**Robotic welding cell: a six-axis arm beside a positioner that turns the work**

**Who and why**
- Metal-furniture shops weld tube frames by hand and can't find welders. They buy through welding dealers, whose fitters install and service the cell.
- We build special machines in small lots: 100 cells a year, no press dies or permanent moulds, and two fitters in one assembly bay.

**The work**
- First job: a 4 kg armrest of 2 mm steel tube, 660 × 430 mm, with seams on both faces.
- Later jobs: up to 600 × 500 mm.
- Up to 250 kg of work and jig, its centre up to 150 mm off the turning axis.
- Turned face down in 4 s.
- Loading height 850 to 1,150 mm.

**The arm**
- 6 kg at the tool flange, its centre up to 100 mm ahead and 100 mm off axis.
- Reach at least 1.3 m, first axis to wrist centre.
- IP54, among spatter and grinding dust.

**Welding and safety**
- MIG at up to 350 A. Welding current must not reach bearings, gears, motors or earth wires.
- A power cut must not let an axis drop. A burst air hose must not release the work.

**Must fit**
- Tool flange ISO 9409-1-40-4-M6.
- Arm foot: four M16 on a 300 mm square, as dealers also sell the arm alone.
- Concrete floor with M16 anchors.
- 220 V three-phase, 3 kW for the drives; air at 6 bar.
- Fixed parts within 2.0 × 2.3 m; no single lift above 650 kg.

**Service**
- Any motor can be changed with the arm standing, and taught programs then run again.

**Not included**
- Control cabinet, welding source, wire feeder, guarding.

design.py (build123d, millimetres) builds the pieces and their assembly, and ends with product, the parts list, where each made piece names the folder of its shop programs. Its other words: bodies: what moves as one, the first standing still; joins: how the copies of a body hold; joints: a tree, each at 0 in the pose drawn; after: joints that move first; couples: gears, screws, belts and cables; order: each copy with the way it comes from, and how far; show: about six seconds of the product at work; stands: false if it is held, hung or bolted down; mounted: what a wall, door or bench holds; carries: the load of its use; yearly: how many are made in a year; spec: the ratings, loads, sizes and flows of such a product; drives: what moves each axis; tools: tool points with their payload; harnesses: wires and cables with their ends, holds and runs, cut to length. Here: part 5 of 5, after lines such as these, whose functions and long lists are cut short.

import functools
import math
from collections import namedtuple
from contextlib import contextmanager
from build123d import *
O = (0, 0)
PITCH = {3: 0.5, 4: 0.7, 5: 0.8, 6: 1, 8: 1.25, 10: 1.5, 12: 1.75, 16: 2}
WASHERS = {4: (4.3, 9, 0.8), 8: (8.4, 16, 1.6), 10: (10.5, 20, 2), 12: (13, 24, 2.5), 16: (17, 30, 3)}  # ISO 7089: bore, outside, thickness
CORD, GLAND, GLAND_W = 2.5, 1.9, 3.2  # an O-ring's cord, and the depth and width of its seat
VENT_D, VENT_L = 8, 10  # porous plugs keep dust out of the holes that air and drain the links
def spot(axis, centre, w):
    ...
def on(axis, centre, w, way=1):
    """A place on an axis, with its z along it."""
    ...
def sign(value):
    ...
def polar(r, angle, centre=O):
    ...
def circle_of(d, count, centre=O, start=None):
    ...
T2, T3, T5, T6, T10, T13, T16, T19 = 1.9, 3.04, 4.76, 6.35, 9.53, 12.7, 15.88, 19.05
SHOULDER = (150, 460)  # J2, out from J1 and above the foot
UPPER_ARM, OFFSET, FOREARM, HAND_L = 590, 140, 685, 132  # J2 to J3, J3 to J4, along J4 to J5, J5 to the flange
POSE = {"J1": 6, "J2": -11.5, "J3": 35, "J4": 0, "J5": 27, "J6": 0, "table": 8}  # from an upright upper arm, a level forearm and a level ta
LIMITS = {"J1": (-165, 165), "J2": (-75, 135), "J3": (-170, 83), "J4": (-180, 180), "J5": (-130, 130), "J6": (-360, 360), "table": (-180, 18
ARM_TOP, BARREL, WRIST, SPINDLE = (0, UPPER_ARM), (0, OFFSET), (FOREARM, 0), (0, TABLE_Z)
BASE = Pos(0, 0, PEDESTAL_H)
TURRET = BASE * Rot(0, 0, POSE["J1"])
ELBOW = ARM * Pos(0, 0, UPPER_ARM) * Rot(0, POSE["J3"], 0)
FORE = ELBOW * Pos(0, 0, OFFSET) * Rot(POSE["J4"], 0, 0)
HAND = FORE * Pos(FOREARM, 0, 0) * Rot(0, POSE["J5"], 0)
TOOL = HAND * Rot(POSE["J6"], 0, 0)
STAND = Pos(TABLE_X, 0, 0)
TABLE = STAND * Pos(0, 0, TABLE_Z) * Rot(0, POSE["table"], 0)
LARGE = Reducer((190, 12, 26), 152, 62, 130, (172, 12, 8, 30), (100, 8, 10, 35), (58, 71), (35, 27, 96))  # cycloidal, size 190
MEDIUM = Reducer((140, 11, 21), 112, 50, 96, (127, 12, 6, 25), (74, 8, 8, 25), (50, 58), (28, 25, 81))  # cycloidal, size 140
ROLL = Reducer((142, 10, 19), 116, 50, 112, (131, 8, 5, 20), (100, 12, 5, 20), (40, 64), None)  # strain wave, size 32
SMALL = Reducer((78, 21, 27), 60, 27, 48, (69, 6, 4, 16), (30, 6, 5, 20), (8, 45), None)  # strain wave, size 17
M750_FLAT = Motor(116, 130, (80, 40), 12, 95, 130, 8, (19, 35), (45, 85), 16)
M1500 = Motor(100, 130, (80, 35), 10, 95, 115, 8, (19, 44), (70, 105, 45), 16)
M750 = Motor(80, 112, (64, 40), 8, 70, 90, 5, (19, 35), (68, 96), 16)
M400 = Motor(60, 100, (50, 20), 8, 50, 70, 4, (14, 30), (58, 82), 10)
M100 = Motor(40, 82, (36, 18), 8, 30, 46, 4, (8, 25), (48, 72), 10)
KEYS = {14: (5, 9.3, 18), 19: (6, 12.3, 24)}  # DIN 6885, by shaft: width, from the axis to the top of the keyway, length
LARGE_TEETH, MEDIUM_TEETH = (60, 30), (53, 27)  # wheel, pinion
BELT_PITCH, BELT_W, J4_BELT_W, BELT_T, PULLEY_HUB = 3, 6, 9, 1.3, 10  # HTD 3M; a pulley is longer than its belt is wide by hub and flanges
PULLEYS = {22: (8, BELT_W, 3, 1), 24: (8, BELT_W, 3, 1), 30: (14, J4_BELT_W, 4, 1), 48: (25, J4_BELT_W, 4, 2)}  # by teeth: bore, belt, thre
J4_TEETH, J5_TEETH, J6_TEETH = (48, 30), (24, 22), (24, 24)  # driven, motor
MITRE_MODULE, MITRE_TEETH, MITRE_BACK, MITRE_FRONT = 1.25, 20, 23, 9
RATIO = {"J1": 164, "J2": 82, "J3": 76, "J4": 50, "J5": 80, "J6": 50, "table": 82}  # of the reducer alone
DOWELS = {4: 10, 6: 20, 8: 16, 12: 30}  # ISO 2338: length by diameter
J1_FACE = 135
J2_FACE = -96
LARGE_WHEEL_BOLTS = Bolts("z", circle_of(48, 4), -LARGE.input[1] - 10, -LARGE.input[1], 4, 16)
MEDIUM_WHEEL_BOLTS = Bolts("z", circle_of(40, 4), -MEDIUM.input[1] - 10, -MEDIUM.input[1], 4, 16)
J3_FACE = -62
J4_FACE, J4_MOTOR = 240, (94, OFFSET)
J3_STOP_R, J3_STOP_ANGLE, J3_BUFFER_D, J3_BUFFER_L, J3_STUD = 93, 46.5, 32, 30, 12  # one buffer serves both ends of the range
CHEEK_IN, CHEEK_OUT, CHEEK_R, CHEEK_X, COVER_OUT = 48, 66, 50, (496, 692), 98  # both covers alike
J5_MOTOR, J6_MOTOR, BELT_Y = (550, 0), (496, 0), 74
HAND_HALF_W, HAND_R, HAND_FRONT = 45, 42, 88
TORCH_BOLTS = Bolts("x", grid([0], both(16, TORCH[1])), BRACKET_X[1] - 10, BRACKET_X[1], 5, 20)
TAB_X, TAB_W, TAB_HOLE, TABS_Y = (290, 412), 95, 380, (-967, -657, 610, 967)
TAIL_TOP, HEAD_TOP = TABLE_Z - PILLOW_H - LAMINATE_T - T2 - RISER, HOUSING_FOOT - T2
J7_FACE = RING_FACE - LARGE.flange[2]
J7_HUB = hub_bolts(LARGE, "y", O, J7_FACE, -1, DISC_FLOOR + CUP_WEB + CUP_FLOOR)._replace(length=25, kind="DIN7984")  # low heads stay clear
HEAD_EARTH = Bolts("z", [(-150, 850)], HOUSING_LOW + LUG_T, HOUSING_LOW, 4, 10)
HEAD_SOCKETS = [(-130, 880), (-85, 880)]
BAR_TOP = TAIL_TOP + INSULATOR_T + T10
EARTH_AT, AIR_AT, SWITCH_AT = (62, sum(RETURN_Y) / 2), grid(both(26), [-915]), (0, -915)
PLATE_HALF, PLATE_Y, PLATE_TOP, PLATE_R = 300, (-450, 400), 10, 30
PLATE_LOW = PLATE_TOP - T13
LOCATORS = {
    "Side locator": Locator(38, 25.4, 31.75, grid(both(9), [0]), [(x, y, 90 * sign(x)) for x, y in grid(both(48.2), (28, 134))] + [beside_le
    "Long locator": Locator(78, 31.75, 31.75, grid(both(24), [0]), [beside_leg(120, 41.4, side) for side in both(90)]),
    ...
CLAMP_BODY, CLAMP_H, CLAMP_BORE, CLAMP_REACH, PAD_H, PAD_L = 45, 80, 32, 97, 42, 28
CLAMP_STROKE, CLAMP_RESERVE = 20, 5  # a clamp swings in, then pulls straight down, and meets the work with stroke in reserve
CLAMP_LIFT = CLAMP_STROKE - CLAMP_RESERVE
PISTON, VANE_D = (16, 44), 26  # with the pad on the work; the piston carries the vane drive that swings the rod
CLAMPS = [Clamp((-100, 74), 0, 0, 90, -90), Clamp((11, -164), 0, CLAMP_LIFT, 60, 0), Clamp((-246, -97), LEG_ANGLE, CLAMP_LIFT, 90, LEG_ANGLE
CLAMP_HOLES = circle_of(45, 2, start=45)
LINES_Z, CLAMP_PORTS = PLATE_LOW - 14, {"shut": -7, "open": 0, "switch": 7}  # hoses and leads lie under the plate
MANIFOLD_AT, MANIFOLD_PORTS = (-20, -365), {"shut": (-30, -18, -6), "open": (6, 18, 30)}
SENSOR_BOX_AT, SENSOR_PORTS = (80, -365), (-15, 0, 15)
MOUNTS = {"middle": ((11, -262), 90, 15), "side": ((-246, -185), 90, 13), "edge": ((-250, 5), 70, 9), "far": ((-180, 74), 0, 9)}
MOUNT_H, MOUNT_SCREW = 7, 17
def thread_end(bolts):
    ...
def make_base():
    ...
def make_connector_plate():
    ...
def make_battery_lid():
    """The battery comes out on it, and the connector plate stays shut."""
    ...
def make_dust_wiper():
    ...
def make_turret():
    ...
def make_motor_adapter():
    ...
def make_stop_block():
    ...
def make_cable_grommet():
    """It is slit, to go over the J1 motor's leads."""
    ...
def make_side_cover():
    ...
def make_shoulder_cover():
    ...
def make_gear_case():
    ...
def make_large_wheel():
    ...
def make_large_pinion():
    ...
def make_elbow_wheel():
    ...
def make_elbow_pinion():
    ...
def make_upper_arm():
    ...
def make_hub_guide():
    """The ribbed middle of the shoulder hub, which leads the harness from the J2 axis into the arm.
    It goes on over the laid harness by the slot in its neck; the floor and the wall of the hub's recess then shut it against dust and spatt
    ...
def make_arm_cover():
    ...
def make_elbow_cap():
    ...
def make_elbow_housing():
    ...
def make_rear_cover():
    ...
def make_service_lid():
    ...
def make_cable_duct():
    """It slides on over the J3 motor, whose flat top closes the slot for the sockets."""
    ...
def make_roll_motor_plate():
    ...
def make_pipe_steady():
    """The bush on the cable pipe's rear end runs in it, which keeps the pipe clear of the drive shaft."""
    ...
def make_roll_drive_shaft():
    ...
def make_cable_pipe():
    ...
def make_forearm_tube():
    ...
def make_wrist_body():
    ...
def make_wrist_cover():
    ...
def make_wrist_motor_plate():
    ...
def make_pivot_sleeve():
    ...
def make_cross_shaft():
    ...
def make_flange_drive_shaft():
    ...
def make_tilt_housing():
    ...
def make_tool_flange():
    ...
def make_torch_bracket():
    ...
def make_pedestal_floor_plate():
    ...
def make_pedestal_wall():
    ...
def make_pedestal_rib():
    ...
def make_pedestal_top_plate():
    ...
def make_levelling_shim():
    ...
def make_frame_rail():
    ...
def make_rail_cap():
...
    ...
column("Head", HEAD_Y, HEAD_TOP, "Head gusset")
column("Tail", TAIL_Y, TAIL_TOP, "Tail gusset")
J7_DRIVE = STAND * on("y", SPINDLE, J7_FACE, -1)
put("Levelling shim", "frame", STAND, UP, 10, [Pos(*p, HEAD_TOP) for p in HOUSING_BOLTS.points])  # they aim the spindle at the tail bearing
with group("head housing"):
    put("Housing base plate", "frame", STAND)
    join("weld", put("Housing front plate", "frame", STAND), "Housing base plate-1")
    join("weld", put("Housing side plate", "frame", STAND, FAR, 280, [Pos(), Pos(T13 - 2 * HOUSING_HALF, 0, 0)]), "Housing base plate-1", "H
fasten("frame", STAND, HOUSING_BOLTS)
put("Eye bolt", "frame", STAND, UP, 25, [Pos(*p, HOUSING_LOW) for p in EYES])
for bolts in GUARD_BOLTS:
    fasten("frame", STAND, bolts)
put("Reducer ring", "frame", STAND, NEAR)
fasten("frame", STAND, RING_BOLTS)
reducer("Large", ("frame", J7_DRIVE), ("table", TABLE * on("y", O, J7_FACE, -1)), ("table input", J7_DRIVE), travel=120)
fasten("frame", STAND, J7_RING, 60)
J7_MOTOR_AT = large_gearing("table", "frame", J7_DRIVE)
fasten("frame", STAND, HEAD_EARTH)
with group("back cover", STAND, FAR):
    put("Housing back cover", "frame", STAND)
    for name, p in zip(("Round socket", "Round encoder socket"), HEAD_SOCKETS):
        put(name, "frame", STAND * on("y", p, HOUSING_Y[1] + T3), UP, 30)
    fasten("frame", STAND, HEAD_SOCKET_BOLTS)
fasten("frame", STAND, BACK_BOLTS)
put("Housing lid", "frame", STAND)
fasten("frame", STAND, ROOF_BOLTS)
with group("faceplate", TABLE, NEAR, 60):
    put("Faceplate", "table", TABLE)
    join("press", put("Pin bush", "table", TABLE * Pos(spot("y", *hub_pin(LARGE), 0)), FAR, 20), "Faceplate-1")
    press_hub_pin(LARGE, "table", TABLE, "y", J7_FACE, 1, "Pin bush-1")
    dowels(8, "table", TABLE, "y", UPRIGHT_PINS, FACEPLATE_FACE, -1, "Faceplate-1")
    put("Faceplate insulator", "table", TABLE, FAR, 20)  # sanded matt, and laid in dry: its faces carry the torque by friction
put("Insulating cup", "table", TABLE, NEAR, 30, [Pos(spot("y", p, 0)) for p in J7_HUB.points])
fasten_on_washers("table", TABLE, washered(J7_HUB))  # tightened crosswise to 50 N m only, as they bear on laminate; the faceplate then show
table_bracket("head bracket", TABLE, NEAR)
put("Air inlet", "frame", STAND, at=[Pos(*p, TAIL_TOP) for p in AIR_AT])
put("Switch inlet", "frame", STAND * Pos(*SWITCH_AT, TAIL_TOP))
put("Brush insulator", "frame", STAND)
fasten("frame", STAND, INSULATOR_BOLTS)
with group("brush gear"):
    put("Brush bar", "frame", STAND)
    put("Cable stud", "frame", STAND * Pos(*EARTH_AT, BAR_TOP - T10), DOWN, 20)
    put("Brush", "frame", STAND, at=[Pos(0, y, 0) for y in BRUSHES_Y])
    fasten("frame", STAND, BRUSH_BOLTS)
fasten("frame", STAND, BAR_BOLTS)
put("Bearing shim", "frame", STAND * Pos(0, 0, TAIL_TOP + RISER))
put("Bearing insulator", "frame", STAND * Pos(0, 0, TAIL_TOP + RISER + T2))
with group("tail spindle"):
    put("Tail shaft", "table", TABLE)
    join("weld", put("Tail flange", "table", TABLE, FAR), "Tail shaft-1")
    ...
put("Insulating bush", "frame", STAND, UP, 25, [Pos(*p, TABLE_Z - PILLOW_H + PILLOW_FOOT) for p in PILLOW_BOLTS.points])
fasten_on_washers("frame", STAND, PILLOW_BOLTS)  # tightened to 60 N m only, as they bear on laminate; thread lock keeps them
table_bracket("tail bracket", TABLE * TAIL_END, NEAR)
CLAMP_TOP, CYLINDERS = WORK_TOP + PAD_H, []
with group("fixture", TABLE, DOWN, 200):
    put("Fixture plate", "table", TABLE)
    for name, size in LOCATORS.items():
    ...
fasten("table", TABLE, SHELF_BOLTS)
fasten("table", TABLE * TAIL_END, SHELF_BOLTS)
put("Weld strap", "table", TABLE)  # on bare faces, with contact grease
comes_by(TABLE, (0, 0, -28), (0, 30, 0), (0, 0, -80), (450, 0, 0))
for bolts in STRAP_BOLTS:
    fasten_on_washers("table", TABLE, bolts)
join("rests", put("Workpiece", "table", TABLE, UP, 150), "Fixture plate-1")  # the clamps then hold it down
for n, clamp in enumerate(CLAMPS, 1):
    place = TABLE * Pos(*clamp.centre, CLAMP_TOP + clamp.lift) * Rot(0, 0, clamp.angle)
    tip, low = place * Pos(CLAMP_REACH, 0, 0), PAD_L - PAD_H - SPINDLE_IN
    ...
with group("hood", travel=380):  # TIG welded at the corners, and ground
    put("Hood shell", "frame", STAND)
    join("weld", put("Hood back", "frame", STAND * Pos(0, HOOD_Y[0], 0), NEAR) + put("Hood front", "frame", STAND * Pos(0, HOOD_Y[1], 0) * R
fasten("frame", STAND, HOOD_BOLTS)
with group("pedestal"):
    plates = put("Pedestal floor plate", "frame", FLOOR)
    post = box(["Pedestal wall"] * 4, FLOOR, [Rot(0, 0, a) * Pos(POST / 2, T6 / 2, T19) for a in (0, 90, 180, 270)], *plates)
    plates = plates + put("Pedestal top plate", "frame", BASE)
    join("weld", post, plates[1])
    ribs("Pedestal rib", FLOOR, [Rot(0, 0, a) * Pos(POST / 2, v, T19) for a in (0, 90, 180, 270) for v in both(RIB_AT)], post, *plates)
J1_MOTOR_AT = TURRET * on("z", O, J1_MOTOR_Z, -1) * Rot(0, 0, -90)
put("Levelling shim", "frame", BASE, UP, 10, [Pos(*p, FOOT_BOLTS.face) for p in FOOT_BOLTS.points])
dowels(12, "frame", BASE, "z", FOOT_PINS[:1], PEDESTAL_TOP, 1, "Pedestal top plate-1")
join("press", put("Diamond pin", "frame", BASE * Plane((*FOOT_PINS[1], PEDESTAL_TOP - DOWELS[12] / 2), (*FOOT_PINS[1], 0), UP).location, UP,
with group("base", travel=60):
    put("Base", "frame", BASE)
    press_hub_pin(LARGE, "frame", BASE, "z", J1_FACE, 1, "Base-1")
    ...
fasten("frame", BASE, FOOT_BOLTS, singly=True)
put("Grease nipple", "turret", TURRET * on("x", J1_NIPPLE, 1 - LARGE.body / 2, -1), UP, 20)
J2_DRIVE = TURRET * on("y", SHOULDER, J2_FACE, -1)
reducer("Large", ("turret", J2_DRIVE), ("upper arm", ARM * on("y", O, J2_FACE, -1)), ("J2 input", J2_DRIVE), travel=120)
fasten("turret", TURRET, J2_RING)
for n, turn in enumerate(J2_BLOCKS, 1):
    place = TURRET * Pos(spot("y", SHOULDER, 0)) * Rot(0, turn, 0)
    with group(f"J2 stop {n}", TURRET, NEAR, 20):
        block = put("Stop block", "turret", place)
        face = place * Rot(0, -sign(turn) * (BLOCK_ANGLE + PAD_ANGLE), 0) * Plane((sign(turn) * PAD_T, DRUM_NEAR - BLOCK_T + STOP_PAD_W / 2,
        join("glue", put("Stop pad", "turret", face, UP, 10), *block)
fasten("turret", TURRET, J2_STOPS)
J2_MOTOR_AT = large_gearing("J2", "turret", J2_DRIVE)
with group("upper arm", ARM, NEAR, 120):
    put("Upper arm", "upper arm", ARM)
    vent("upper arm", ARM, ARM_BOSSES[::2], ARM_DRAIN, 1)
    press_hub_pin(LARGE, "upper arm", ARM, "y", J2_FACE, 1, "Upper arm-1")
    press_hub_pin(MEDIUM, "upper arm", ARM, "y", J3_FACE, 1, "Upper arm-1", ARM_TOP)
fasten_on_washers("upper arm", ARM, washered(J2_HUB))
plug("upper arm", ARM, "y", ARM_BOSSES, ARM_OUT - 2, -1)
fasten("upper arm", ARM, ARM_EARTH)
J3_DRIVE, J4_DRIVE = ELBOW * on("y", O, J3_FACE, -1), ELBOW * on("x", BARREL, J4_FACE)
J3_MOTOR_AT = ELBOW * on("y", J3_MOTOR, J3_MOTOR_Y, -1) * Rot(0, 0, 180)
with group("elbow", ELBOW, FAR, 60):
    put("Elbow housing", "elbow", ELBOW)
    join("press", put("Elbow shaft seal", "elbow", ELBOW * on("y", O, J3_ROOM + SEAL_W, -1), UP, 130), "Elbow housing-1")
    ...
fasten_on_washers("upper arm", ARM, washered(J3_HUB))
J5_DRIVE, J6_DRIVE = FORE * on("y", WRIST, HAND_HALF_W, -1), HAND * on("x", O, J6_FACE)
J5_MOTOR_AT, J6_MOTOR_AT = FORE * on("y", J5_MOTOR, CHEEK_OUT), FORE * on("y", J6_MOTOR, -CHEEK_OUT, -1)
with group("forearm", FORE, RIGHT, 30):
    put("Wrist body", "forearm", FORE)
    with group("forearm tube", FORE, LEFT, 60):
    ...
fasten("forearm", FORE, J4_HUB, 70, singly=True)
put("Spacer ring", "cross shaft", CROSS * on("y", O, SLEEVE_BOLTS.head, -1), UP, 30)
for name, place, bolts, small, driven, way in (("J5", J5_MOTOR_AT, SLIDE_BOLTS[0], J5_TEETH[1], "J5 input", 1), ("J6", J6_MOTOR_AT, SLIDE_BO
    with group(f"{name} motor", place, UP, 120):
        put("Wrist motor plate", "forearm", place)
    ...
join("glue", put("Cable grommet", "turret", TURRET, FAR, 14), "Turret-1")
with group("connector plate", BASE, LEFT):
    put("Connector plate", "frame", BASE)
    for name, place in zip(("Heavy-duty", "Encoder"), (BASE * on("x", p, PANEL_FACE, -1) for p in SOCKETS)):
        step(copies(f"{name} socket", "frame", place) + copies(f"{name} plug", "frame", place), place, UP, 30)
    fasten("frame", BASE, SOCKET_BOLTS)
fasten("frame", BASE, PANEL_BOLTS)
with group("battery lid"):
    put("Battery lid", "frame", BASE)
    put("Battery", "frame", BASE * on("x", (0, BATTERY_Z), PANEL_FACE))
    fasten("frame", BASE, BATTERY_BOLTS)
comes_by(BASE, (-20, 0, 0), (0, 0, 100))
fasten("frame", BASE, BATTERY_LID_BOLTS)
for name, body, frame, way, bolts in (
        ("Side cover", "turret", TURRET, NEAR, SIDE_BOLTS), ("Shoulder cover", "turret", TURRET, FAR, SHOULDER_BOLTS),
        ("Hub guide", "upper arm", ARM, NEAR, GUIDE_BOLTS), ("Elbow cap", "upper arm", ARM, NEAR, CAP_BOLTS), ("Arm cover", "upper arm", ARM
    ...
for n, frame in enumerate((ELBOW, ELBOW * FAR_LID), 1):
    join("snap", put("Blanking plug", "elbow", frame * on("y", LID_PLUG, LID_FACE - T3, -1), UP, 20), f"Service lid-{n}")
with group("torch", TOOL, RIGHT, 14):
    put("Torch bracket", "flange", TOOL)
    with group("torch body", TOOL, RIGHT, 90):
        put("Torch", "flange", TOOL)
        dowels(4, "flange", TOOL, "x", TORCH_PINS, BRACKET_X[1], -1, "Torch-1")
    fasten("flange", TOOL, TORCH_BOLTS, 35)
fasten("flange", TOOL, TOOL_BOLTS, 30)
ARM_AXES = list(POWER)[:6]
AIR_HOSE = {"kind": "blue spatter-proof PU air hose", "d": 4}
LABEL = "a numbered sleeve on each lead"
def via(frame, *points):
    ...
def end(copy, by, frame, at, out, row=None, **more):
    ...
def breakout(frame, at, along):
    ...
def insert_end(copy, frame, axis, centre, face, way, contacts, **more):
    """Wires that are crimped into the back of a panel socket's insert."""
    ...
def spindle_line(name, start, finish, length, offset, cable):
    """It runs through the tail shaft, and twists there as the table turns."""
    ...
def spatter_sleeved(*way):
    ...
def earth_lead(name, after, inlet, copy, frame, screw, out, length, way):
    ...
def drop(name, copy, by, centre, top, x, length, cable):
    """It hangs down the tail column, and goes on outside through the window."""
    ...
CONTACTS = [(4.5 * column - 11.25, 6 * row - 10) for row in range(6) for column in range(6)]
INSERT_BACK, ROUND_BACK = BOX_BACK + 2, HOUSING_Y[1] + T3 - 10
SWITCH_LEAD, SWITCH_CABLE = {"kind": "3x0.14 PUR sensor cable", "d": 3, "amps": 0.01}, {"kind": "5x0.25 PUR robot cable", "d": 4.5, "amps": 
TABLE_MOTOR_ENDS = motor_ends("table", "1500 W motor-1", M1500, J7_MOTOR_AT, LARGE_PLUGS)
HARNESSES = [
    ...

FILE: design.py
    earth_lead("Head earth", "@back cover", insert_end("Round socket-1", STAND, "y", HEAD_SOCKETS[0], ROUND_BACK, -1, [O]), "Housing base plate-1", STAND, HEAD_EARTH, FAR, 145, []),
    drop("Welding return", "Cable stud-1", "lead", EARTH_AT, BAR_TOP - T10 - 48, 50, 760, {"kind": "welding cable 70 mm2", "d": 16}),
    drop("Switch feed", "Switch inlet-1", "M12 5", SWITCH_AT, TAIL_TOP - 26, 0, 685, SWITCH_CABLE),
    *[drop(f"Air feed {line}", f"Air inlet-{n}", "fitting", at, TAIL_TOP - 26, at[0], 705, AIR_HOSE) for n, (line, at) in enumerate(zip(MANIFOLD_PORTS, AIR_AT), 1)],
    *[spindle_line(f"Air supply {line}", end(f"Air inlet-{n}", "fitting", STAND, (*at, TAIL_TOP + 14), UP),
                   end("Air manifold-1", "fitting", TABLE, (MANIFOLD_AT[0] + ports[1], MANIFOLD_AT[1] - 18, LINES_Z), NEAR), 640, (3 * sign(at[0]), -2), AIR_HOSE)
      for n, ((line, ports), at) in enumerate(zip(MANIFOLD_PORTS.items(), AIR_AT), 1)],
    spindle_line("Switch cable", end("Switch inlet-1", "M12 5", STAND, (*SWITCH_AT, TAIL_TOP + 14), UP, fitted_in_place=True), end("Sensor box-1", "lead", TABLE, (SENSOR_BOX_AT[0], SENSOR_BOX_AT[1] - 10, LINES_Z), NEAR), 610, (0, 3), SWITCH_CABLE),
    {"name": "Clamp lines", "after": "@fixture",
     "ends": {**{f"{line} {n} feed": end("Air manifold-1", "fitting", TABLE, (MANIFOLD_AT[0] + x, MANIFOLD_AT[1] + 18, LINES_Z), FAR) for line, ports in MANIFOLD_PORTS.items() for n, x in enumerate(ports, 1)},
              **{f"switch {n} feed": end("Sensor box-1", "M8 3", TABLE, (SENSOR_BOX_AT[0] + x, SENSOR_BOX_AT[1] + 10, LINES_Z), FAR, keyed=LABEL) for n, x in enumerate(SENSOR_PORTS, 1)},
              **{f"{line} {n}": end(unit[0], "lead" if line == "switch" else "fitting", TABLE * Pos(*clamp.centre, LINES_Z) * Rot(0, 0, clamp.turn), (x, -7, 0), NEAR)
                 for n, (clamp, unit) in enumerate(zip(CLAMPS, CYLINDERS), 1) for line, x in CLAMP_PORTS.items()}},
     "holds": {name: {"tie": f"Tie mount-{n}", **breakout(TABLE, (*centre, PLATE_LOW - MOUNT_H - d / 2 - 0.5), (*polar(1, way), 0))} for n, (name, (centre, way, d)) in enumerate(MOUNTS.items(), 1)},
     "runs": [*[spatter_sleeved(f"{line} {n} feed", length, "middle") for line, lengths in zip(CLAMP_PORTS, ((115, 105, 100), (95, 90, 90), (90, 105, 120))) for n, length in enumerate(lengths, 1)],
              spatter_sleeved("middle", 315, *via(TABLE, (-35, -222, LINES_Z - 3), (-200, -232, LINES_Z - 3)), "side", 210, *via(TABLE, (-278, -100, LINES_Z)), "edge", 110, "far"),
              *[spatter_sleeved(mount, length, f"{line} {n}") for n, (mount, length) in enumerate((("far", 80), ("middle", 93), ("side", 85)), 1) for line in CLAMP_PORTS]],
     "cables": [{**(SWITCH_LEAD if line == "switch" else AIR_HOSE), "from": f"{line} {n} feed", "to": f"{line} {n}"} for line in CLAMP_PORTS for n in (1, 2, 3)]},
]

if __name__ == "__main__":
    assembly = Compound(children=[
        *[place * make_cross_member() for place in PLACES["Cross member"]],  # Cross member
        *[place * make_frame_rail() for place in PLACES["Frame rail"]],  # Frame rail
        *[place * make_rail_cap() for place in PLACES["Rail cap"]],  # Rail cap
        *[place * make_floor_tab() for place in PLACES["Floor tab"]],  # Floor tab
        *[place * make_tail_pad() for place in PLACES["Tail pad"]],  # Tail pad
        *[place * make_head_pad() for place in PLACES["Head pad"]],  # Head pad
        *[place * make_cross_pad() for place in PLACES["Cross pad"]],  # Cross pad
        *[place * make_head_foot_plate() for place in PLACES["Head foot plate"]],  # Head foot plate
        *[place * make_head_side_wall() for place in PLACES["Head side wall"]],  # Head side wall
        *[place * make_head_wall() for place in PLACES["Head wall"]],  # Head wall
        *[place * make_head_top_plate() for place in PLACES["Head top plate"]],  # Head top plate
        *[place * make_side_gusset() for place in PLACES["Side gusset"]],  # Side gusset
        *[place * make_head_gusset() for place in PLACES["Head gusset"]],  # Head gusset
        *[place * make_top_gusset() for place in PLACES["Top gusset"]],  # Top gusset
        *[place * make_narrow_top_gusset() for place in PLACES["Narrow top gusset"]],  # Narrow top gusset
        *[place * make_washer(12) for place in PLACES["Washer M12"]],  # Washer M12
        *[place * make_tail_foot_plate() for place in PLACES["Tail foot plate"]],  # Tail foot plate
        *[place * make_tail_side_wall() for place in PLACES["Tail side wall"]],  # Tail side wall
        *[place * make_tail_wall() for place in PLACES["Tail wall"]],  # Tail wall
        *[place * make_tail_window_wall() for place in PLACES["Tail window wall"]],  # Tail window wall
        *[place * make_tail_top_plate() for place in PLACES["Tail top plate"]],  # Tail top plate
        *[place * make_tail_gusset() for place in PLACES["Tail gusset"]],  # Tail gusset
        *[place * make_bearing_riser() for place in PLACES["Bearing riser"]],  # Bearing riser
        *[place * make_housing_base_plate() for place in PLACES["Housing base plate"]],  # Housing base plate
        *[place * make_housing_front_plate() for place in PLACES["Housing front plate"]],  # Housing front plate
        *[place * make_housing_side_plate() for place in PLACES["Housing side plate"]],  # Housing side plate
        *[place * make_eye_bolt() for place in PLACES["Eye bolt"]],  # Eye bolt
        *[place * make_reducer_ring() for place in PLACES["Reducer ring"]],  # Reducer ring
        *[place * make_reducer_case(LARGE, rear="gear case") for place in PLACES["Large reducer case"]],  # Large reducer case
        *[place * make_reducer_output(LARGE) for place in PLACES["Large reducer output"]],  # Large reducer output
        *[place * make_reducer_input(LARGE) for place in PLACES["Large reducer input"]],  # Large reducer input
        *[place * make_large_wheel() for place in PLACES["Large wheel"]],  # Large wheel
        *[place * make_gear_case() for place in PLACES["Gear case"]],  # Gear case
        *[place * make_shaft_seal(35, 47) for place in PLACES["Large shaft seal"]],  # Large shaft seal
        *[place * make_grease_nipple() for place in PLACES["Grease nipple"]],  # Grease nipple
        *[place * make_o_ring(100) for place in PLACES["O-ring 100"]],  # O-ring 100
        *[place * make_o_ring(90) for place in PLACES["O-ring 90"]],  # O-ring 90
        *[place * make_motor(M1500) for place in PLACES["1500 W motor"]],  # 1500 W motor
        *[place * make_rotor(M1500) for place in PLACES["1500 W rotor"]],  # 1500 W rotor
        *[place * make_large_pinion() for place in PLACES["Large pinion"]],  # Large pinion
        *[place * make_housing_back_cover() for place in PLACES["Housing back cover"]],  # Housing back cover
        *[place * make_round_socket(23) for place in PLACES["Round socket"]],  # Round socket
        *[place * make_housing_lid() for place in PLACES["Housing lid"]],  # Housing lid
        *[place * make_faceplate() for place in PLACES["Faceplate"]],  # Faceplate
        *[place * make_bracket_upright() for place in PLACES["Bracket upright"]],  # Bracket upright
        *[place * make_bracket_shelf() for place in PLACES["Bracket shelf"]],  # Bracket shelf
        *[place * make_upper_bracket_rib() for place in PLACES["Upper bracket rib"]],  # Upper bracket rib
        *[place * make_lower_bracket_rib() for place in PLACES["Lower bracket rib"]],  # Lower bracket rib
        *[place * make_air_inlet() for place in PLACES["Air inlet"]],  # Air inlet
        *[place * make_brush_insulator() for place in PLACES["Brush insulator"]],  # Brush insulator
        *[place * make_brush_bar() for place in PLACES["Brush bar"]],  # Brush bar
        *[place * make_cable_stud() for place in PLACES["Cable stud"]],  # Cable stud
        *[place * make_brush() for place in PLACES["Brush"]],  # Brush
        *[place * make_bearing_shim() for place in PLACES["Bearing shim"]],  # Bearing shim
        *[place * make_tail_shaft() for place in PLACES["Tail shaft"]],  # Tail shaft
        *[place * make_tail_flange() for place in PLACES["Tail flange"]],  # Tail flange
        *[place * make_pillow_block() for place in PLACES["Pillow block"]],  # Pillow block
        *[place * make_pillow_insert() for place in PLACES["Pillow block inner ring"]],  # Pillow block inner ring
        *[place * make_return_ring() for place in PLACES["Return ring"]],  # Return ring
        *[place * make_washer(16) for place in PLACES["Washer M16"]],  # Washer M16
        *[place * make_fixture_plate() for place in PLACES["Fixture plate"]],  # Fixture plate
        *[place * make_side_locator() for place in PLACES["Side locator"]],  # Side locator
        *[place * make_long_locator() for place in PLACES["Long locator"]],  # Long locator
        *[place * make_tall_locator() for place in PLACES["Tall locator"]],  # Tall locator
        *[place * make_end_locator() for place in PLACES["End locator"]],  # End locator
        *[place * make_eye_seat() for place in PLACES["Eye seat"]],  # Eye seat
        *[place * make_air_manifold() for place in PLACES["Air manifold"]],  # Air manifold
        *[place * make_clamp_cylinder(90) for place in PLACES["Clamp cylinder"]],  # Clamp cylinder
        *[place * make_clamp_piston(90) for place in PLACES["Clamp piston"]],  # Clamp piston
        *[place * make_clamp_rod(90) for place in PLACES["Clamp rod"]],  # Clamp rod
        *[place * make_workpiece() for place in PLACES["Workpiece"]],  # Workpiece
        *[place * make_clamp_arm() for place in PLACES["Clamp arm"]],  # Clamp arm
        *[place * make_clamp_pad() for place in PLACES["Clamp pad"]],  # Clamp pad
        *[place * make_washer(8) for place in PLACES["Washer M8"]],  # Washer M8
        *[place * make_hood_shell() for place in PLACES["Hood shell"]],  # Hood shell
        *[place * make_hood_back() for place in PLACES["Hood back"]],  # Hood back
        *[place * make_hood_front() for place in PLACES["Hood front"]],  # Hood front
        *[place * make_pedestal_floor_plate() for place in PLACES["Pedestal floor plate"]],  # Pedestal floor plate
        *[place * make_pedestal_wall() for place in PLACES["Pedestal wall"]],  # Pedestal wall
        *[place * make_pedestal_top_plate() for place in PLACES["Pedestal top plate"]],  # Pedestal top plate
        *[place * make_pedestal_rib() for place in PLACES["Pedestal rib"]],  # Pedestal rib
        *[place * make_base() for place in PLACES["Base"]],  # Base
        *[place * make_large_stop_buffer() for place in PLACES["Large stop buffer"]],  # Large stop buffer
        *[place * make_turret() for place in PLACES["Turret"]],  # Turret
        *[place * make_reducer_case(LARGE, rear="adapter") for place in PLACES["J1 reducer case"]],  # J1 reducer case
        *[place * make_reducer_output(LARGE, hollow=False) for place in PLACES["J1 reducer output"]],  # J1 reducer output
        *[place * make_input_gear() for place in PLACES["J1 reducer input"]],  # J1 reducer input
        *[place * make_motor_adapter() for place in PLACES["Motor adapter"]],  # Motor adapter
        *[place * make_motor(M750_FLAT) for place in PLACES["J1 motor"]],  # J1 motor
        *[place * make_rotor(M750_FLAT) for place in PLACES["J1 rotor"]],  # J1 rotor
        *[place * make_encoder_board() for place in PLACES["Encoder board"]],  # Encoder board
        *[place * make_stop_block() for place in PLACES["Stop block"]],  # Stop block
        *[place * make_stop_pad() for place in PLACES["Stop pad"]],  # Stop pad
        *[place * make_upper_arm() for place in PLACES["Upper arm"]],  # Upper arm
        *[place * make_elbow_housing() for place in PLACES["Elbow housing"]],  # Elbow housing
        *[place * make_shaft_seal(28, 38) for place in PLACES["Elbow shaft seal"]],  # Elbow shaft seal
        *[place * make_o_ring(107) for place in PLACES["O-ring 107"]],  # O-ring 107
        *[place * make_o_ring(65) for place in PLACES["O-ring 65"]],  # O-ring 65
        *[place * make_reducer_case(MEDIUM) for place in PLACES["J3 reducer case"]],  # J3 reducer case
        *[place * make_reducer_output(MEDIUM) for place in PLACES["J3 reducer output"]],  # J3 reducer output
        *[place * make_reducer_input(MEDIUM) for place in PLACES["J3 reducer input"]],  # J3 reducer input
        *[place * make_elbow_wheel() for place in PLACES["Elbow wheel"]],  # Elbow wheel
        *[place * make_motor(M750) for place in PLACES["J3 motor"]],  # J3 motor
        *[place * make_rotor(M750) for place in PLACES["J3 rotor"]],  # J3 rotor
        *[place * make_elbow_pinion() for place in PLACES["Elbow pinion"]],  # Elbow pinion
        *[place * make_stop_buffer() for place in PLACES["Stop buffer"]],  # Stop buffer
        *[place * make_reducer_case(ROLL) for place in PLACES["J4 reducer case"]],  # J4 reducer case
        *[place * make_reducer_output(ROLL) for place in PLACES["J4 reducer output"]],  # J4 reducer output
        *[place * make_reducer_input(ROLL) for place in PLACES["J4 reducer input"]],  # J4 reducer input
        *[place * make_roll_drive_shaft() for place in PLACES["Roll drive shaft"]],  # Roll drive shaft
        *[place * make_cable_pipe() for place in PLACES["Cable pipe"]],  # Cable pipe
        *[place * make_roll_motor_plate() for place in PLACES["Roll motor plate"]],  # Roll motor plate
        *[place * make_bearing_ring("6805", outer=True) for place in PLACES["Bearing 6805 outer ring"]],  # Bearing 6805 outer ring
        *[place * make_bearing_ring("6805", outer=False) for place in PLACES["Bearing 6805 inner ring"]],  # Bearing 6805 inner ring
        *[place * make_motor(M400) for place in PLACES["J4 motor"]],  # J4 motor
        *[place * make_rotor(M400) for place in PLACES["J4 rotor"]],  # J4 rotor
        *[place * make_washer(4) for place in PLACES["Washer M4"]],  # Washer M4
        *[place * make_pulley(48) for place in PLACES["Pulley 48"]],  # Pulley 48

        *[place * make_pulley(30) for place in PLACES["Pulley 30"]],  # Pulley 30
        *[place * make_edge_bush() for place in PLACES["Edge bush"]],  # Edge bush
        *[place * make_belt(J4_TEETH, J4_MOTOR[0], J4_BELT_W) for place in PLACES["J4 belt"]],  # J4 belt
        *[place * make_wrist_body() for place in PLACES["Wrist body"]],  # Wrist body
        *[place * make_forearm_tube() for place in PLACES["Forearm tube"]],  # Forearm tube
        *[place * make_tilt_housing() for place in PLACES["Tilt housing"]],  # Tilt housing
        *[place * make_reducer_case(SMALL) for place in PLACES["J5 reducer case"]],  # J5 reducer case
        *[place * make_reducer_output(SMALL, hollow=False) for place in PLACES["J5 reducer output"]],  # J5 reducer output
        *[place * make_reducer_input(SMALL) for place in PLACES["J5 reducer input"]],  # J5 reducer input
        *[place * make_reducer_case(SMALL) for place in PLACES["J6 reducer case"]],  # J6 reducer case
        *[place * make_reducer_output(SMALL, hollow=False, tool=True) for place in PLACES["J6 reducer output"]],  # J6 reducer output
        *[place * make_reducer_input(SMALL) for place in PLACES["J6 reducer input"]],  # J6 reducer input
        *[place * make_flange_drive_shaft() for place in PLACES["Flange drive shaft"]],  # Flange drive shaft
        *[place * make_bearing_ring("6201", outer=True) for place in PLACES["Bearing 6201 outer ring"]],  # Bearing 6201 outer ring
        *[place * make_bearing_ring("6201", outer=False) for place in PLACES["Bearing 6201 inner ring"]],  # Bearing 6201 inner ring
        *[place * make_mitre_gear() for place in PLACES["Mitre gear"]],  # Mitre gear
        *[place * make_pivot_sleeve() for place in PLACES["Pivot sleeve"]],  # Pivot sleeve
        *[place * make_bearing_ring("6005", outer=True) for place in PLACES["Bearing 6005 outer ring"]],  # Bearing 6005 outer ring
        *[place * make_bearing_ring("6005", outer=False) for place in PLACES["Bearing 6005 inner ring"]],  # Bearing 6005 inner ring
        *[place * make_bearing_ring("688", outer=True) for place in PLACES["Bearing 688 outer ring"]],  # Bearing 688 outer ring
        *[place * make_bearing_ring("688", outer=False) for place in PLACES["Bearing 688 inner ring"]],  # Bearing 688 inner ring
        *[place * make_cross_shaft() for place in PLACES["Cross shaft"]],  # Cross shaft
        *[place * make_spacer_ring() for place in PLACES["Spacer ring"]],  # Spacer ring
        *[place * make_tool_flange() for place in PLACES["Tool flange"]],  # Tool flange
        *[place * make_wrist_motor_plate() for place in PLACES["Wrist motor plate"]],  # Wrist motor plate
        *[place * make_motor(M100) for place in PLACES["Wrist motor"]],  # Wrist motor
        *[place * make_rotor(M100) for place in PLACES["Wrist rotor"]],  # Wrist rotor
        *[place * make_pulley(22) for place in PLACES["Pulley 22"]],  # Pulley 22
        *[place * make_pulley(24) for place in PLACES["Pulley 24"]],  # Pulley 24
        *[place * make_belt(J5_TEETH, FOREARM - J5_MOTOR[0]) for place in PLACES["J5 belt"]],  # J5 belt
        *[place * make_belt(J6_TEETH, FOREARM - J6_MOTOR[0]) for place in PLACES["J6 belt"]],  # J6 belt
        *[place * make_cable_grommet() for place in PLACES["Cable grommet"]],  # Cable grommet
        *[place * make_connector_plate() for place in PLACES["Connector plate"]],  # Connector plate
        *[place * make_heavy_duty_socket(1) for place in PLACES["Heavy-duty socket"]],  # Heavy-duty socket
        *[place * make_heavy_duty_plug(1) for place in PLACES["Heavy-duty plug"]],  # Heavy-duty plug
        *[place * make_battery() for place in PLACES["Battery"]],  # Battery
        *[place * make_side_cover() for place in PLACES["Side cover"]],  # Side cover
        *[place * make_shoulder_cover() for place in PLACES["Shoulder cover"]],  # Shoulder cover
        *[place * make_hub_guide() for place in PLACES["Hub guide"]],  # Hub guide
        *[place * make_elbow_cap() for place in PLACES["Elbow cap"]],  # Elbow cap
        *[place * make_arm_cover() for place in PLACES["Arm cover"]],  # Arm cover
        *[place * make_cable_duct() for place in PLACES["Cable duct"]],  # Cable duct
        *[place * make_rear_cover() for place in PLACES["Rear cover"]],  # Rear cover
        *[place * make_service_lid() for place in PLACES["Service lid"]],  # Service lid
        *[place * make_wrist_cover() for place in PLACES["Wrist cover"]],  # Wrist cover
        *[place * make_blanking_plug() for place in PLACES["Blanking plug"]],  # Blanking plug
        *[place * make_dowel(6) for place in PLACES["Dowel"]],  # Dowel
        *[place * make_torch_bracket() for place in PLACES["Torch bracket"]],  # Torch bracket
        *[place * make_torch() for place in PLACES["Torch"]],  # Torch
        *[place * make_round_socket(17) for place in PLACES["Round encoder socket"]],  # Round encoder socket
        *[place * make_heavy_duty_socket(-1) for place in PLACES["Encoder socket"]],  # Encoder socket
        *[place * make_heavy_duty_plug(-1) for place in PLACES["Encoder plug"]],  # Encoder plug
        *[place * make_clamp_cylinder(60) for place in PLACES["Short-swing clamp cylinder"]],  # Short-swing clamp cylinder
        *[place * make_clamp_piston(60) for place in PLACES["Short-swing clamp piston"]],  # Short-swing clamp piston
        *[place * make_clamp_rod(60) for place in PLACES["Short-swing clamp rod"]],  # Short-swing clamp rod
        *[place * make_battery_lid() for place in PLACES["Battery lid"]],  # Battery lid
        *[place * make_dust_wiper() for place in PLACES["Dust wiper"]],  # Dust wiper
        *[place * make_pipe_steady() for place in PLACES["Pipe steady"]],  # Pipe steady
        *[place * make_steady_post() for place in PLACES["Steady post"]],  # Steady post
        *[place * make_levelling_shim() for place in PLACES["Levelling shim"]],  # Levelling shim
        *[place * make_weld_strap() for place in PLACES["Weld strap"]],  # Weld strap
        *[place * make_bearing_insulator() for place in PLACES["Bearing insulator"]],  # Bearing insulator
        *[place * make_insulating_bush() for place in PLACES["Insulating bush"]],  # Insulating bush
        *[place * make_faceplate_insulator() for place in PLACES["Faceplate insulator"]],  # Faceplate insulator
        *[place * make_insulating_cup() for place in PLACES["Insulating cup"]],  # Insulating cup
        *[place * make_pin_bush() for place in PLACES["Pin bush"]],  # Pin bush
        *[place * make_stepped_locator() for place in PLACES["Stepped locator"]],  # Stepped locator
        *[place * make_sensor_box() for place in PLACES["Sensor box"]],  # Sensor box
        *[place * make_switch_inlet() for place in PLACES["Switch inlet"]],  # Switch inlet
        *[place * make_tie_mount() for place in PLACES["Tie mount"]],  # Tie mount
        *[place * make_diamond_pin() for place in PLACES["Diamond pin"]],  # Diamond pin
        *[place * make_dowel(4) for place in PLACES["Dowel 4x10"]],  # Dowel 4x10
        *[place * make_dowel(8) for place in PLACES["Dowel 8x16"]],  # Dowel 8x16
        *[place * make_dowel(12) for place in PLACES["Dowel 12x30"]],  # Dowel 12x30
        *[place * make_hub_pin(4) for place in PLACES["Hub pin 4"]],  # Hub pin 4
        *[place * make_hub_pin(6) for place in PLACES["Hub pin 6"]],  # Hub pin 6
        *[place * make_hub_pin(8) for place in PLACES["Hub pin 8"]],  # Hub pin 8
        *[place * make_vent_plug() for place in PLACES["Vent plug"]],  # Vent plug
        *[place * make_nut() for place in PLACES["Nut M8"]],  # Nut M8
        *[place * make_washer(10) for place in PLACES["Washer M10"]],  # Washer M10
        *[place * make_screw("ISO7380", 3, 8) for place in PLACES["Button screw M3x8"]],  # Button screw M3x8
        *[place * make_screw("ISO7380", 4, 10) for place in PLACES["Button screw M4x10"]],  # Button screw M4x10
        *[place * make_screw("ISO7380", 5, 6) for place in PLACES["Button screw M5x6"]],  # Button screw M5x6
        *[place * make_screw("ISO7380", 5, 12) for place in PLACES["Button screw M5x12"]],  # Button screw M5x12
        *[place * make_screw("ISO4762", 3, 8) for place in PLACES["Cap screw M3x8"]],  # Cap screw M3x8
        *[place * make_screw("ISO4762", 3, 10) for place in PLACES["Cap screw M3x10"]],  # Cap screw M3x10
        *[place * make_screw("ISO4762", 4, 10) for place in PLACES["Cap screw M4x10"]],  # Cap screw M4x10
        *[place * make_screw("ISO4762", 4, 16) for place in PLACES["Cap screw M4x16"]],  # Cap screw M4x16
        *[place * make_screw("ISO4762", 4, 40) for place in PLACES["Cap screw M4x40"]],  # Cap screw M4x40
        *[place * make_screw("ISO4762", 5, 16) for place in PLACES["Cap screw M5x16"]],  # Cap screw M5x16
        *[place * make_screw("ISO4762", 5, 20) for place in PLACES["Cap screw M5x20"]],  # Cap screw M5x20
        *[place * make_screw("ISO4762", 6, 20) for place in PLACES["Cap screw M6x20"]],  # Cap screw M6x20
        *[place * make_screw("ISO4762", 6, 25) for place in PLACES["Cap screw M6x25"]],  # Cap screw M6x25
        *[place * make_screw("ISO4762", 6, 30) for place in PLACES["Cap screw M6x30"]],  # Cap screw M6x30
        *[place * make_screw("ISO4762", 6, 40) for place in PLACES["Cap screw M6x40"]],  # Cap screw M6x40
        *[place * make_screw("ISO4762", 8, 16) for place in PLACES["Cap screw M8x16"]],  # Cap screw M8x16
        *[place * make_screw("ISO4762", 8, 20) for place in PLACES["Cap screw M8x20"]],  # Cap screw M8x20
        *[place * make_screw("ISO4762", 8, 25) for place in PLACES["Cap screw M8x25"]],  # Cap screw M8x25
        *[place * make_screw("ISO4762", 8, 30) for place in PLACES["Cap screw M8x30"]],  # Cap screw M8x30
        *[place * make_screw("ISO4762", 10, 25) for place in PLACES["Cap screw M10x25"]],  # Cap screw M10x25
        *[place * make_screw("ISO4762", 10, 35) for place in PLACES["Cap screw M10x35"]],  # Cap screw M10x35
        *[place * make_screw("ISO4762", 12, 35) for place in PLACES["Cap screw M12x35"]],  # Cap screw M12x35
        *[place * make_screw("ISO4762", 16, 45) for place in PLACES["Cap screw M16x45"]],  # Cap screw M16x45
        *[place * make_screw("ISO4762", 16, 50) for place in PLACES["Cap screw M16x50"]],  # Cap screw M16x50
        *[place * make_screw("DIN7984", 10, 25) for place in PLACES["Low-head cap screw M10x25"]],  # Low-head cap screw M10x25
        *[place * make_screw("ISO4026", 3, 4) for place in PLACES["Set screw M3x4"]],  # Set screw M3x4
        *[place * make_screw("ISO4026", 4, 5) for place in PLACES["Set screw M4x5"]],  # Set screw M4x5
        *[place * make_screw("ISO4026", 5, 6) for place in PLACES["Set screw M5x6"]],  # Set screw M5x6
        *[place * make_screw("ISO4026", 6, 6) for place in PLACES["Set screw M6x6"]],  # Set screw M6x6
        *[place * make_screw("ISO4026", 8, 10) for place in PLACES["Set screw M8x10"]],  # Set screw M8x10
        *[place * make_screw("ISO4026", 8, 60) for place in PLACES["Set screw M8x60"]],  # Set screw M8x60
    ])

# ================================================================ the product
ARM_PAINT, CELL_PAINT = "#b4b5cf paint", "#d4d2d4 paint"
S235, A356, AL6061 = "mild steel S235", "aluminium A356", "aluminium 6061-T6"
MADE = {
    ("ductile iron", ARM_PAINT): ["Base", "Turret"],
    (A356, ARM_PAINT): ["Shoulder cover", "Upper arm", "Elbow housing", "Rear cover", "Wrist body", "Wrist cover", "Tilt housing"],
    (A356, "aluminium"): ["Gear case"],
    ("aluminium 5052-H32", ARM_PAINT): ["Side cover", "Arm cover", "Elbow cap", "Service lid"],
    (S235, ARM_PAINT): ["Connector plate", "Battery lid"],
    ("PA12", "#9a9bb4 plastic"): ["Hub guide", "Cable duct"],
    ("rubber EPDM", "black rubber"): ["Cable grommet"],
    (AL6061, ARM_PAINT): ["Forearm tube"],
    (AL6061, "aluminium"): ["Motor adapter", "Roll motor plate", "Pipe steady", "Cable pipe", "Torch bracket"],
    ("case-hardening steel 16MnCr5", "steel"): ["Large wheel", "Large pinion", "Elbow wheel", "Elbow pinion"],
    ("steel C45", "steel"): ["Roll drive shaft", "Pivot sleeve", "Cross shaft", "Flange drive shaft"],
    ("steel C45", "zinc steel"): ["Tool flange", "Reducer ring", "Faceplate"],
    (S235, "zinc steel"): ["Wrist motor plate", "Tail flange", "Tail shaft", "Bearing shim", "Levelling shim"],
    (S235, CELL_PAINT): [
        "Pedestal floor plate", "Pedestal wall", "Pedestal rib", "Pedestal top plate", "Frame rail", "Rail cap", "Cross member", "Floor tab", "Cross pad", "Tail pad", "Head pad",
        "Tail foot plate", "Head foot plate", "Tail wall", "Tail window wall", "Tail side wall", "Head wall", "Head side wall",
        "Side gusset", "Tail gusset", "Head gusset", "Top gusset", "Narrow top gusset", "Tail top plate",
        "Head top plate", "Bearing riser", "Housing base plate", "Housing front plate", "Housing side plate", "Housing lid", "Housing back cover", "Bracket upright",
        "Bracket shelf", "Upper bracket rib", "Lower bracket rib"],
    ("steel DC01", CELL_PAINT): ["Hood shell", "Hood back", "Hood front"],
    (S235, "#bdbdbd paint"): ["Fixture plate"],
    (S235, "blackened steel"): ["Clamp arm", "Stop block"],
    ("brass C360", "brass"): [*LOCATORS, "Eye seat"],
    ("phenolic laminate", "#cfcaa8 plastic"): ["Clamp pad"],
    ("phenolic laminate", "#7a4a26 plastic"): ["Brush insulator", "Bearing insulator", "Insulating bush"],
    ("felt", "dark grey felt"): ["Dust wiper"],
    ("copper", "copper"): ["Return ring", "Brush bar", "Weld strap"],
    ("FR4", "green"): ["Encoder board"],
    ("G10 laminate", "#b9c48f plastic"): ["Faceplate insulator", "Insulating cup", "Pin bush"],
}


def thread(axis, centre, d, start, end, male=False):
    return {"male": male, "d": d, "pitch": PITCH[d], "from": list(spot(axis, centre, start)), "to": list(spot(axis, centre, end))}


def threads(bolts):
    return [thread(bolts.axis, p, bolts.d, bolts.face, thread_end(bolts)) for p in bolts.points]


def bought(name, grams, finish="steel", material="steel", holes=()):
    return {"bought": name, "grams": grams, "finish": finish, "material": material, **({"threads": list(holes)} if holes else {})}


def bought_reducer(piece_name, name, grams, output, case=(), spun_by=()):
    return {f"{piece_name} reducer {part}": bought(name, g, "blackened steel", holes=holes) for part, g, holes in zip(("case", "output", "input"), grams, (case, threads(output), spun_by))}


def bought_motor(piece_name, size, watts, torque, grams, in_grease=False):
    name = f"AC servo motor 220 V {watts} W {torque} N m, {size.square} frame, 6000 rpm, with 24 V brake {1.2 * torque:.2g} N m and 17-bit absolute encoder"
    name += (", keyed shaft" if size.shaft[0] in KEYS else ", flatted shaft") + ", flange tapped M4" * (size.screw == 4) + ", with oil seal" * in_grease
    holes = [thread("z", p, 4, 0, -size.flange - 1) for p in circle_of(size.circle, 4) if size.screw == 4]
    return {f"{piece_name} motor": bought(name, 0.8 * grams, ARM_PAINT, holes=holes), f"{piece_name} rotor": bought(name, 0.2 * grams)}


CONNECTOR_NAME = "heavy-duty connector set size 10B with coding pins, male modular insert of 4 poles 40 A, 34 poles 10 A and leading PE, 250 V: bulkhead socket with locking levers, hood plug with gland"
ENCODER_CONNECTOR_NAME = "heavy-duty EMC connector set size 10B with coding pins, female insert of 42 poles: bulkhead socket with locking levers, hood plug with gland"
CLAMP_NAME = "pneumatic swing clamp cylinder, double-acting, 6 bar: a vane swings it {} degrees, then a piston of bore 32 pulls it 20 straight down; with sequence valves, pilot-operated check valve and weld-proof magnetic switch"
BOUGHT = {
    **{name: {"bought": standard} for name, standard in SCREWS.items()},
    "Low-head cap screw M10x25": bought("low-head socket cap screw " + SCREWS["Low-head cap screw M10x25"], 21, "blackened steel", holes=[thread("z", O, J7_HUB.d, 0, -J7_HUB.length, True)]),
    **{f"Bearing {number} {ring} ring": {"bought": f"BEARING {number}"} for number in BEARINGS for ring in ("outer", "inner")},  # sealed on both sides
    **{f"Washer M{d}": {"bought": f"ISO7089 M{d} 300 HV"} for d in WASHERS},
    **{name: {"bought": f"ORING {name.split()[1]}x{CORD}", "material": "rubber NBR"} for name in PLACES if name.startswith("O-ring")},
    "Spacer ring": bought("ground spacer ring 8x10x2", 0.4),
    **{DOWEL_NAMES[d]: {"bought": f"ISO2338 {d}x{length}"} for d, length in DOWELS.items()},
    "Diamond pin": bought("hardened diamond locating pin 12x30 with collar, shank r6", 22),
    **{f"Hub pin {d}": bought(f"hardened diamond locating pin {d}x{DOWELS[d]} without collar, shank r6, head g6", grams) for d, grams in ((4, 0.8), (6, 3.6), (8, 5))},
    "Steady post": bought("steel spacer sleeve 4.3x8x25", 7, "zinc steel"),
    **bought_reducer("J1", "two-stage cycloidal reducer size 190, 164:1, 630 N m, with angular-contact main bearings and seals", (5200, 3300, 600), own_hub(LARGE), threads(REAR_THREADS["adapter"])),
    **bought_reducer("Large", "hollow cycloidal reducer size 190, 82:1, 630 N m, with angular-contact main bearings, seals and cable pipe", (5200, 3100, 650), own_hub(LARGE), threads(REAR_THREADS["gear case"]), threads(LARGE_WHEEL_BOLTS)),
    **bought_reducer("J3", "hollow cycloidal reducer size 140, 76:1, 290 N m, with angular-contact main bearings, seals and cable pipe", (2600, 1300, 420), own_hub(MEDIUM), (), threads(MEDIUM_WHEEL_BOLTS)),
    **bought_reducer("J4", "hollow strain wave reducer size 32, 50:1, with crossed-roller bearing and seals", (1700, 1100, 300), own_hub(ROLL), (), [thread(axis, (0, 7 - ROLL.input[1]), 5, way * ROLL.input[0] / 2, way * 12) for axis, way in SET_SCREW_WAYS]),
    **bought_reducer("J5", "strain wave reducer size 17, 80:1, with crossed-roller bearing and seals", (330, 200, 13), own_hub(SMALL)),
    **bought_reducer("J6", "strain wave reducer size 17, 50:1, with crossed-roller bearing and seals", (330, 200, 13), J6_OWN_HUB),
    **bought_motor("J1", M750_FLAT, 750, 2.39, 5200, in_grease=True),
    **bought_motor("1500 W", M1500, 1500, 4.78, 5600, in_grease=True),
    **bought_motor("J3", M750, 750, 2.39, 3100, in_grease=True),
    **bought_motor("J4", M400, 400, 1.27, 1600),
    **bought_motor("Wrist", M100, 100, 0.32, 680),
    **{f"Pulley {teeth}": bought(f"toothed pulley HTD 3M-{belt}, {teeth} teeth, bore {d}" + " with keyway" * (d in KEYS), teeth, "aluminium", "aluminium",
                                 [thread(axis, (0, 3), screw, way * (d / 2 + 4.5), way * d / 2) for axis, way in SET_SCREW_WAYS[:count]]) for teeth, (d, belt, screw, count) in PULLEYS.items()},
    **{f"{name} belt": bought(f"toothed belt HTD {length}-3M-{width}", width, "black rubber", "rubber CR") for name, length, width in (("J4", 306, J4_BELT_W), ("J5", 339, BELT_W), ("J6", 450, BELT_W))},
    "Mitre gear": bought("hardened mitre bevel gear, module 1.25, 20 teeth, bore 8", 28, holes=[thread("y", (0, MITRE_BACK - 3.5), 3, 9.5, 4)]),
    "Large shaft seal": bought("rotary shaft seal 35x47x7", 9, "black rubber", "rubber NBR"),
    "Elbow shaft seal": bought("rotary shaft seal 28x38x7", 6, "black rubber", "rubber NBR"),
    "Grease nipple": bought("grease nipple DIN 71412 M6", 3, "zinc steel", holes=[thread("z", O, 6, 0, -5, True)]),
    "Vent plug": bought("flush breather plug M8x10, sintered filter, with thread lock pre-applied", 3, holes=[thread("z", O, VENT_D, 0, -VENT_L, True)]),
    "Stop buffer": bought("polyurethane buffer 32x30 with M8 stud", 38, "black rubber", "TPU", [thread("z", O, 8, 0, -J3_STUD, True)]),
    "Large stop buffer": bought("polyurethane buffer block 32x25x18, 95 Shore A", 17, "black rubber", "TPU"),
    "Stop pad": bought("polyurethane buffer block 28x22x25, 95 Shore A", 18, "black rubber", "TPU"),
    "Edge bush": bought("nylon end bush for 16 mm conduit", 2, "black plastic", "PA6"),
    "Blanking plug": bought("rubber blanking plug for a 16 mm hole", 3, "#d0d0d8 plastic", "rubber EPDM"),
    "Heavy-duty socket": bought(CONNECTOR_NAME, 210, ARM_PAINT, "aluminium"),
    "Heavy-duty plug": bought(CONNECTOR_NAME, 290, ARM_PAINT, "aluminium"),
    "Encoder socket": bought(ENCODER_CONNECTOR_NAME, 210, ARM_PAINT, "aluminium"),
    "Encoder plug": bought(ENCODER_CONNECTOR_NAME, 290, ARM_PAINT, "aluminium"),
    "Round socket": bought("M23 power flange socket, 4 poles 30 A with leading PE and 4 poles 9 A", 55, "nickel", "brass"),
    "Round encoder socket": bought("M17 signal flange socket, 8 poles", 40, "nickel", "brass"),
    "Battery": bought("lithium battery pack 3.6 V 2.4 Ah, fused, with JST XH socket", 35, "black plastic", "ABS"),
    "Torch": bought("air-cooled MIG robot torch 350 A with insulating collision mount", 1500, "#c9c4c4 paint", "aluminium", threads(TORCH_BOLTS)),
    "Eye bolt": bought("eye bolt DIN 580 M16", 280, "zinc steel", holes=[thread("z", O, 16, 0, -27, True)]),
    "Pillow block": bought("self-aligning pillow block ball bearing UCP210", 2300, "dark green paint", "cast iron"),
    "Pillow block inner ring": bought("self-aligning pillow block ball bearing UCP210", 450, holes=[thread("z", (0, 26), 6, 31.5, 25)]),
    "Brush": bought("copper-graphite brush 25x32 in a sprung holder, 200 A", 330, "brass", "brass"),
    "Cable stud": bought("screw-in cable stud M12, 400 A, crimped to its 70 mm2 lead", 180, "brass", "brass", [thread("z", O, 12, 0, T10, True)]),
    **{f"{kind} cylinder": bought(CLAMP_NAME.format(swing), 360, "#4a484c paint", "aluminium", [thread("z", p, 6, 0, 10) for p in CLAMP_HOLES]) for swing, kind in CLAMP_KINDS.items()},
    **{f"{kind} piston": bought(CLAMP_NAME.format(swing), 70) for swing, kind in CLAMP_KINDS.items()},
    **{f"{kind} rod": bought(CLAMP_NAME.format(swing), 150, holes=[thread("z", O, 8, CLAMP_TOP - PLATE_TOP + 8, CLAMP_TOP - PLATE_TOP - 17)]) for swing, kind in CLAMP_KINDS.items()},
    "Nut M8": {"bought": "ISO4032 M8"},
    "Air manifold": bought("push-in air manifold, two galleries of 1 to 3, with swivel inlets, for 4 mm hose", 110, "aluminium", "aluminium"),
    "Sensor box": bought("sensor distribution box, 3 M8 sockets, with its cable", 60, "black plastic", "PBT-GF30"),
    "Switch inlet": bought("M12 bulkhead coupler, 5 poles", 25, "nickel", "brass", [thread("z", O, 12, 0, -26, True)]),
    "Tie mount": bought("screw-down aluminium mount for a steel cable tie", 4, "aluminium", "aluminium"),
    "Air inlet": bought("push-in bulkhead fitting M12 for 4 mm hose", 25, "nickel", "brass", [thread("z", O, 12, 0, -26, True)]),
    "Workpiece": {**bought("the customer's armrest of steel tube", 4100, "#a8a8a8 paint"), "prop": True},
}


def hinge(name, carrier, moves, place, **more):
    limits = {"range": [limit - POSE[name] for limit in LIMITS[name]]} if name in LIMITS else {}
    return {"name": name, "type": "hinge", "on": carrier, "moves": moves, "at": point(place), "axis": heading(place), **limits, **more}


def spindle(name, carrier, place):
    return hinge(name, carrier, name, place)


def geared(joint, follows, name, number, way):
    return {"follows": follows, "drive": joint, "ratio": way * RATIO[joint], "between": [f"{name} reducer {part}-{number}" for part in ("input", "output")], "unit": True}


def spur(joint, name, number, teeth):
    return {"follows": f"{joint} rotor", "drive": f"{joint} input", "ratio": -teeth[0] / teeth[1], "between": [f"{name} pinion-{number}", f"{name} wheel-{number}"]}


def drive(joint, name, number, torque, teeth, speed, drag=0, **more):
    rated = (torque * teeth[0] / teeth[1] - drag) * RATIO[joint] * 0.8  # the gearing passes 80%
    return {"joint": joint, "by": [f"{name} motor-{number}", f"{name} rotor-{number}"], "rated": round(rated, 1), "peak": round(2.4 * rated), "speed": speed, "brake": True, **more}


def move(angles, seconds, **others):
    return {"move": {**dict(zip(ARM_AXES, angles)), **others}, "seconds": seconds}


LIFTED = {"J3": -30}  # the torch is clear of the fixture
RAISED = (8, -14, -12, 25, 0, 30)
product = {
    "name": "Robotic welding cell: six-axis robot arm with positioner",
    "yearly": 100,
    "pieces": {**{name: {"folder": name.lower().replace(" ", "_"), "material": material, "finish": finish} for (material, finish), names in MADE.items() for name in names}, **BOUGHT},
    "bodies": BODIES,
    "joins": JOINS,

    "joints": [
        hinge("J1", "frame", "turret", BASE * Pos(0, 0, J1_FACE)),
        hinge("J2", "turret", "upper arm", TURRET * on("y", SHOULDER, J2_FACE), after={"J1": -96, "J3": -130}),  # it leans right down only away from the table, with the forearm stretched
        hinge("J3", "upper arm", "elbow", ELBOW * on("y", O, J3_FACE), after={"J1": -96, "J2": -30}),
        hinge("J4", "elbow", "forearm", J4_DRIVE, after=LIFTED),
        hinge("J5", "forearm", "wrist", HAND * on("y", O, 0), after={**LIFTED, "J6": 90}),  # with this torch, the controller keeps J5 above -95 while J6 turns its tail toward the forearm
        hinge("J6", "wrist", "flange", J6_DRIVE, after=LIFTED),
        hinge("table", "frame", "table", TABLE * on("y", O, J7_FACE), after=LIFTED),
        spindle("J1 rotor", "turret", J1_MOTOR_AT),
        spindle("J2 input", "turret", J2_DRIVE), spindle("J2 rotor", "turret", J2_MOTOR_AT),
        spindle("J3 input", "elbow", J3_DRIVE), spindle("J3 rotor", "elbow", J3_MOTOR_AT),
        spindle("J4 input", "elbow", J4_DRIVE), spindle("J4 rotor", "elbow", ELBOW * on("x", J4_MOTOR, 0)),
        spindle("J5 input", "forearm", FORE * on("y", WRIST, CHEEK_OUT)), spindle("J5 rotor", "forearm", J5_MOTOR_AT),
        # The cross shaft runs in the forearm's pivot sleeve, but its angle is counted from the wrist; the J6 motor also turns with J5
        spindle("J6 input", "wrist", J6_DRIVE), spindle("cross shaft", "wrist", HAND * on("y", O, -HAND_HALF_W, -1)), spindle("J6 rotor", "forearm", J6_MOTOR_AT),
        spindle("table input", "frame", J7_DRIVE), spindle("table rotor", "frame", J7_MOTOR_AT),
        *[{"name": f"clamp {n}", "type": "slide", "on": "table", "moves": f"piston {n}", "at": point(TABLE, (*clamp.centre, PLATE_TOP + CLAMP_H)), "axis": heading(TABLE),
           "range": [-CLAMP_RESERVE - clamp.lift, CLAMP_LIFT - clamp.lift], "after": LIFTED} for n, clamp in enumerate(CLAMPS, 1)],
        *[hinge(f"swing {n}", f"piston {n}", f"clamp {n}", TABLE * Pos(*clamp.centre, PLATE_TOP + PISTON[1] + clamp.lift),
                range=[0, clamp.swing] if clamp.lift else [-clamp.swing, 0], after={**LIFTED, f"clamp {n}": CLAMP_LIFT - clamp.lift}) for n, clamp in enumerate(CLAMPS, 1)],
    ],
    "couples": [
        geared("J1", "J1 rotor", "J1", 1, 1),
        geared("J2", "J2 input", "Large", 2, 1), spur("J2", "Large", 2, LARGE_TEETH),
        geared("J3", "J3 input", "J3", 1, -1), spur("J3", "Elbow", 1, MEDIUM_TEETH),
        geared("J4", "J4 input", "J4", 1, -1), {"follows": "J4 rotor", "drive": "J4 input", "between": ["Pulley 30-1", "Pulley 48-1"], "belt": "J4 belt-1"},
        geared("J5", "J5 input", "J5", 1, -1), {"follows": "J5 rotor", "drive": "J5 input", "between": ["Pulley 22-1", "Pulley 24-1"], "belt": "J5 belt-1"},
        geared("J6", "J6 input", "J6", 1, -1), {"follows": "cross shaft", "drive": "J6 input", "ratio": -1, "between": ["Mitre gear-2", "Mitre gear-1"]},
        {"follows": "J6 rotor", "drive": "cross shaft", "between": ["Pulley 24-2", "Pulley 24-3"], "belt": "J6 belt-1"},
        geared("table", "table input", "Large", 1, 1), spur("table", "Large", 1, LARGE_TEETH),
    ],
    "drives": [
        drive("J1", "J1", 1, 2.39, (1, 1), 175),
        drive("J2", "1500 W", 2, 4.78, LARGE_TEETH, 175),
        drive("J3", "J3", 1, 2.39, MEDIUM_TEETH, 185),
        drive("J4", "J4", 1, 1.27, J4_TEETH, 330, drag=1.2),  # the hollow reducer's seals and grease take 1.2 N m at its input
        drive("J5", "Wrist", 1, 0.32, J5_TEETH, 360),
        drive("J6", "Wrist", 2, 0.32, J6_TEETH, 600, **{"with": "J5"}),
        drive("table", "1500 W", 1, 4.78, LARGE_TEETH, 60),
        *[{"joint": f"clamp {n}", "by": unit[:2], "rated": 360, "peak": 360, "speed": 50} for n, unit in enumerate(CYLINDERS, 1)],  # 6 bar on the ring between bore and rod
        *[{"joint": f"swing {n}", "by": unit[1:], "rated": 0.6, "peak": 0.6, "speed": 200} for n, unit in enumerate(CYLINDERS, 1)],  # and on a vane of 20 by 8
    ],
    "tools": [{"on": "Tool flange-1", "at": point(TOOL, (HAND_L, 0, 0)), "payload_kg": 6}],
    "harnesses": HARNESSES,
    "order": STEPS[0],
    "show": [
        move(RAISED, 0.6, **{f"swing {n}": CLAMPS[n - 1].swing for n in (2, 3)}),
        move(RAISED, 0.4, **{f"clamp {n}": -CLAMP_LIFT for n in (2, 3)}),
        move((4.5, -3.4, 10.6, 14.7, -19.5, 14.3), 0.6), {**move((4, 3.3, 5.7, 14.8, -20.9, 14.3), 0.9), "steady": True},
        move(RAISED, 0.5),
        move((-25, -20, -8, -50, 10, -70), 3, table=172),
        move((-9.5, 3.4, 14.6, -11.9, -35.1, -12.2), 0.7), {**move((-9.6, -3.8, 20.5, -11.9, -33.9, -12), 0.9), "steady": True},
        move(RAISED, 0.5),
    ],
    "carries": [{"on": ["Fixture plate-1"], "newtons": 2450}],
    "stands": False,
    "mounted": ["Pedestal floor plate-1", *[f"Floor tab-{n + 1}" for n in range(2 * len(TABS_Y))]],  # by the site's floor anchors
    # The mass is an estimate: a 145 kg arm, 130 kg of pedestal, 500 kg of positioner and 70 kg of fixture.
    "spec": {"grams": 845000, "volts": 220, "watts": 3000, "mates": [["Tool flange-1", "PCD 40"], ["Base-1", "holes 300"]]},
}
